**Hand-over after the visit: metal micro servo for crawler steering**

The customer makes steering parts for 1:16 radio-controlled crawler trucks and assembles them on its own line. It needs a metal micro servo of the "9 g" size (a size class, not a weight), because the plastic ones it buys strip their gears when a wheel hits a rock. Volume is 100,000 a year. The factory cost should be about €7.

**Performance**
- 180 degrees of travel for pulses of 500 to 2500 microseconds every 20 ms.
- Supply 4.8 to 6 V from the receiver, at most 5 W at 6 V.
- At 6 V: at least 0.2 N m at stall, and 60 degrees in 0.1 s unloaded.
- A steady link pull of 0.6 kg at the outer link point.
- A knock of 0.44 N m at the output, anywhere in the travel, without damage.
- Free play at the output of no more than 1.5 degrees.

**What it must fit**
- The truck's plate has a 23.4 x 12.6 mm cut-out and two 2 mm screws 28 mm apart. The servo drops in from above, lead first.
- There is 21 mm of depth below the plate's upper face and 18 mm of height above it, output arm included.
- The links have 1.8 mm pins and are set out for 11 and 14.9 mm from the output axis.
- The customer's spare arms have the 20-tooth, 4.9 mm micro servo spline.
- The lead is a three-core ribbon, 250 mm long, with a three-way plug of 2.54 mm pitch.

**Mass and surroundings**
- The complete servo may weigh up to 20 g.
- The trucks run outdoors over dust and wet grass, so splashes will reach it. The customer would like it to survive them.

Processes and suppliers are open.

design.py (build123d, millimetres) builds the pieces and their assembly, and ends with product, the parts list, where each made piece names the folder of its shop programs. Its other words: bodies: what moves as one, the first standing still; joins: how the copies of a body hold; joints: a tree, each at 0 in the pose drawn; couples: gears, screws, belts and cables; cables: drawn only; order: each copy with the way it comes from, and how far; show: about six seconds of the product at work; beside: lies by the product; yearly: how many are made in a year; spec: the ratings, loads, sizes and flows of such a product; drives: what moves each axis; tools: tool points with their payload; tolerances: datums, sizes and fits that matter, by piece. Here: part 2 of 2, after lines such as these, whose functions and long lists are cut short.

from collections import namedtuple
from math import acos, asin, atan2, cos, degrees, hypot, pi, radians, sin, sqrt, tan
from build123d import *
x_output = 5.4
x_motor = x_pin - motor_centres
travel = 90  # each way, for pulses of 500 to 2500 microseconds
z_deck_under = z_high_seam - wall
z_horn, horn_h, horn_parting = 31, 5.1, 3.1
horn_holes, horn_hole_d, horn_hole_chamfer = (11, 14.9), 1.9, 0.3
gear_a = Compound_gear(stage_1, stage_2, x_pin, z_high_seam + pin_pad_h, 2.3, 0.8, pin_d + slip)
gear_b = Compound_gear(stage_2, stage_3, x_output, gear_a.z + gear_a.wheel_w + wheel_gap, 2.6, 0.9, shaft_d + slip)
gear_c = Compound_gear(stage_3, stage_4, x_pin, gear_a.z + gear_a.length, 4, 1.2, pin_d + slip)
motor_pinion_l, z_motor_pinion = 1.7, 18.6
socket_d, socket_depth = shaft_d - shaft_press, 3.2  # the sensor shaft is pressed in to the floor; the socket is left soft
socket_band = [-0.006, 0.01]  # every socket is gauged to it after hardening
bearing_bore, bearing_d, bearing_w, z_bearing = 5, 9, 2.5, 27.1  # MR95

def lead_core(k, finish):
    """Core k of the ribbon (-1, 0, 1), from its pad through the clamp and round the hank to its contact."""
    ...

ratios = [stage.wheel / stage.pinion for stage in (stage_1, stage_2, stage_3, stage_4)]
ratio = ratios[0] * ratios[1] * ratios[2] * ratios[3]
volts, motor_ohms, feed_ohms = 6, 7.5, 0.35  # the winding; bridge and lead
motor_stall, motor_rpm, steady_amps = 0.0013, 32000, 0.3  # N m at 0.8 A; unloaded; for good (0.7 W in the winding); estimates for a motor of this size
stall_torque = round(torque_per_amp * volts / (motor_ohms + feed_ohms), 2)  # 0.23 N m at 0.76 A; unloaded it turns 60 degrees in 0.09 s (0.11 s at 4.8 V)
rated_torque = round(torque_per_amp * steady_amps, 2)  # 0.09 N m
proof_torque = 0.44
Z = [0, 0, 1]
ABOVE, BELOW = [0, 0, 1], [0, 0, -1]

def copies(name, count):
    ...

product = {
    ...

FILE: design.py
    "joints": [
        {"name": "output", "type": "hinge", "on": "case", "moves": "output", "at": [x_output, 0, z_bearing + bearing_w / 2], "axis": Z, "range": [-travel, travel]},  # the controller's; the lug stops it 5 degrees further on
        {"name": "third gear", "type": "hinge", "on": "case", "moves": "third gear", "at": [gear_c.x, 0, gear_c.z + gear_c.length / 2], "axis": Z},
        {"name": "second gear", "type": "hinge", "on": "case", "moves": "second gear", "at": [gear_b.x, 0, gear_b.z + gear_b.length / 2], "axis": Z},
        {"name": "first gear", "type": "hinge", "on": "case", "moves": "first gear", "at": [gear_a.x, 0, gear_a.z + gear_a.length / 2], "axis": Z},
        {"name": "rotor", "type": "hinge", "on": "case", "moves": "rotor", "at": [x_motor, 0, z_deck_under], "axis": Z},
    ],
    "couples": [
        {"follows": "third gear", "drive": "output", "ratio": -ratios[3], "between": ["Third wheel-1", "Output gear-1"]},
        {"follows": "second gear", "drive": "third gear", "ratio": -ratios[2], "between": ["Second wheel-1", "Third wheel-1"]},
        {"follows": "first gear", "drive": "second gear", "ratio": -ratios[1], "between": ["First wheel-1", "Second wheel-1"]},
        {"follows": "rotor", "drive": "first gear", "ratio": -ratios[0], "between": ["Motor pinion-1", "First wheel-1"]},
    ],
    "drives": [{"joint": "output", "by": ["Motor-1", "Motor shaft-1"], "rated": rated_torque, "peak": stall_torque, "speed": round(6 * motor_rpm / ratio), "brake": False}],
    "tools": [{"on": "Horn-1", "at": [x_output - horn_holes[-1], 0, z_horn + horn_parting], "payload_kg": 0.6}],
    # Rails: 4.8 to 6 V from the receiver, 0.8 A at stall, by the lead's red and brown cores (26 AWG) to J1; 3.3 V, 10 mA, from the regulator U2.
    # Command: the orange core, through R1 to the controller U1.
    # Motor: the bridge Q1 to Q4 (1 A), by the motor's tags in J2; Q5 and Q6 switch its high sides, and U1 leaves 5 us between directions.
    # Potentiometer: U1's converter, by its legs in J3, on 3.3 V.
    # U1 comes programmed, and drops to the steady current after 2 s of stall; its firmware is no part of this design.
    # No brake, fan or stop button: taking the supply away stops it.
    "cables": [lead_core(-1, "#5a3228 PVC"), lead_core(0, "#d8261c PVC"), lead_core(1, "#f0a014 PVC")],
    "order": [
        {"put": ["Middle case-1"]},
        {"put": ["Deck bush-1"], "from": ABOVE, "travel": 6},
        {"put": ["Centre pin-1"], "from": ABOVE, "travel": 10},
        {"group": "motor", "steps": [{"put": ["Motor-1", "Motor shaft-1"]}, {"put": ["Motor pinion-1"], "from": ABOVE, "travel": 4}]},
        {"put": ["@motor"], "from": BELOW, "travel": 20},
        # Pin, bush, bores, end faces and all teeth are greased as the gears go on (lithium grease NLGI 2, 0.05 g in all)
        {"put": ["First wheel-1"], "from": ABOVE, "travel": 11},
        {"put": ["Second wheel-1"], "from": ABOVE, "travel": 10},
        {"put": ["Third wheel-1"], "from": ABOVE, "travel": 9},
        # Both presses are made on the bench: the shaft with its flat toward the stop lug, the bearing by a sleeve on its inner ring. Gear and cover then slip in.
        {"group": "output", "steps": [{"put": ["Output gear-1"]}, {"put": ["Sensor shaft-1"], "from": BELOW, "travel": 5},
                                      {"put": ["Bearing outer ring-1", "Bearing inner ring-1"], "from": ABOVE, "travel": 8}]},
        {"put": ["@output"], "from": ABOVE, "travel": 18},
        {"put": ["Top cover-1"], "from": ABOVE, "travel": 16},
        # The potentiometer is pushed on by its rotor, about 40 N, with the spline's end on an anvil. It centres itself on the shaft before its glue sets.
        {"put": ["Potentiometer-1", "Potentiometer rotor-1"], "from": BELOW, "travel": 14},
        # The board comes with the lead soldered on. It hangs below the middle case, where its five joints are soldered in the open.
        {"put": ["Control board-1"], "from": BELOW, "travel": 5},
        {"put": ["Bottom cover-1"], "from": BELOW, "travel": 10},
        {"put": copies("Case screw", 4), "from": BELOW, "travel": 24},  # with a drop of thread lock
        {"put": ["Label-1"], "from": [0, -1, 0], "travel": 5},
        {"put": ["Label-2"], "from": [0, 1, 0], "travel": 5},
        {"put": ["Horn-1"], "from": ABOVE, "travel": 5},
        {"put": ["Horn screw-1"], "from": ABOVE, "travel": 7},  # packed loose, and fitted by the user with thread lock once the horn is centred
        {"put": ["Plug housing-1", *copies("Plug contact", 3)], "from": ABOVE, "travel": 10},  # they come crimped on the lead
        {"put": copies("Mounting screw", 2), "from": ABOVE, "travel": 10},
    ],
    "tolerances": {"Output gear": {"features": [{"at": [0, 0, socket_depth / 2], "size": socket_band}]},
                   "Motor pinion": {"features": [{"at": [0, 0, motor_pinion_l / 2], "size": "H6"}]}},
    "beside": copies("Mounting screw", 2),  # packed loose with the servo
    "show": [{"move": {"output": travel}, "seconds": 1}, {"move": {"output": -travel}, "seconds": 2}, {"move": {"output": 30}, "seconds": 1.2},
             {"move": {"output": -30}, "seconds": 0.8}, {"move": {"output": 0}, "seconds": 0.8}],
    "spec": {"grams": 18, "volts": volts, "watts": 5, "loads": [{"joint": "output", "newton_metres": proof_torque}]},
}
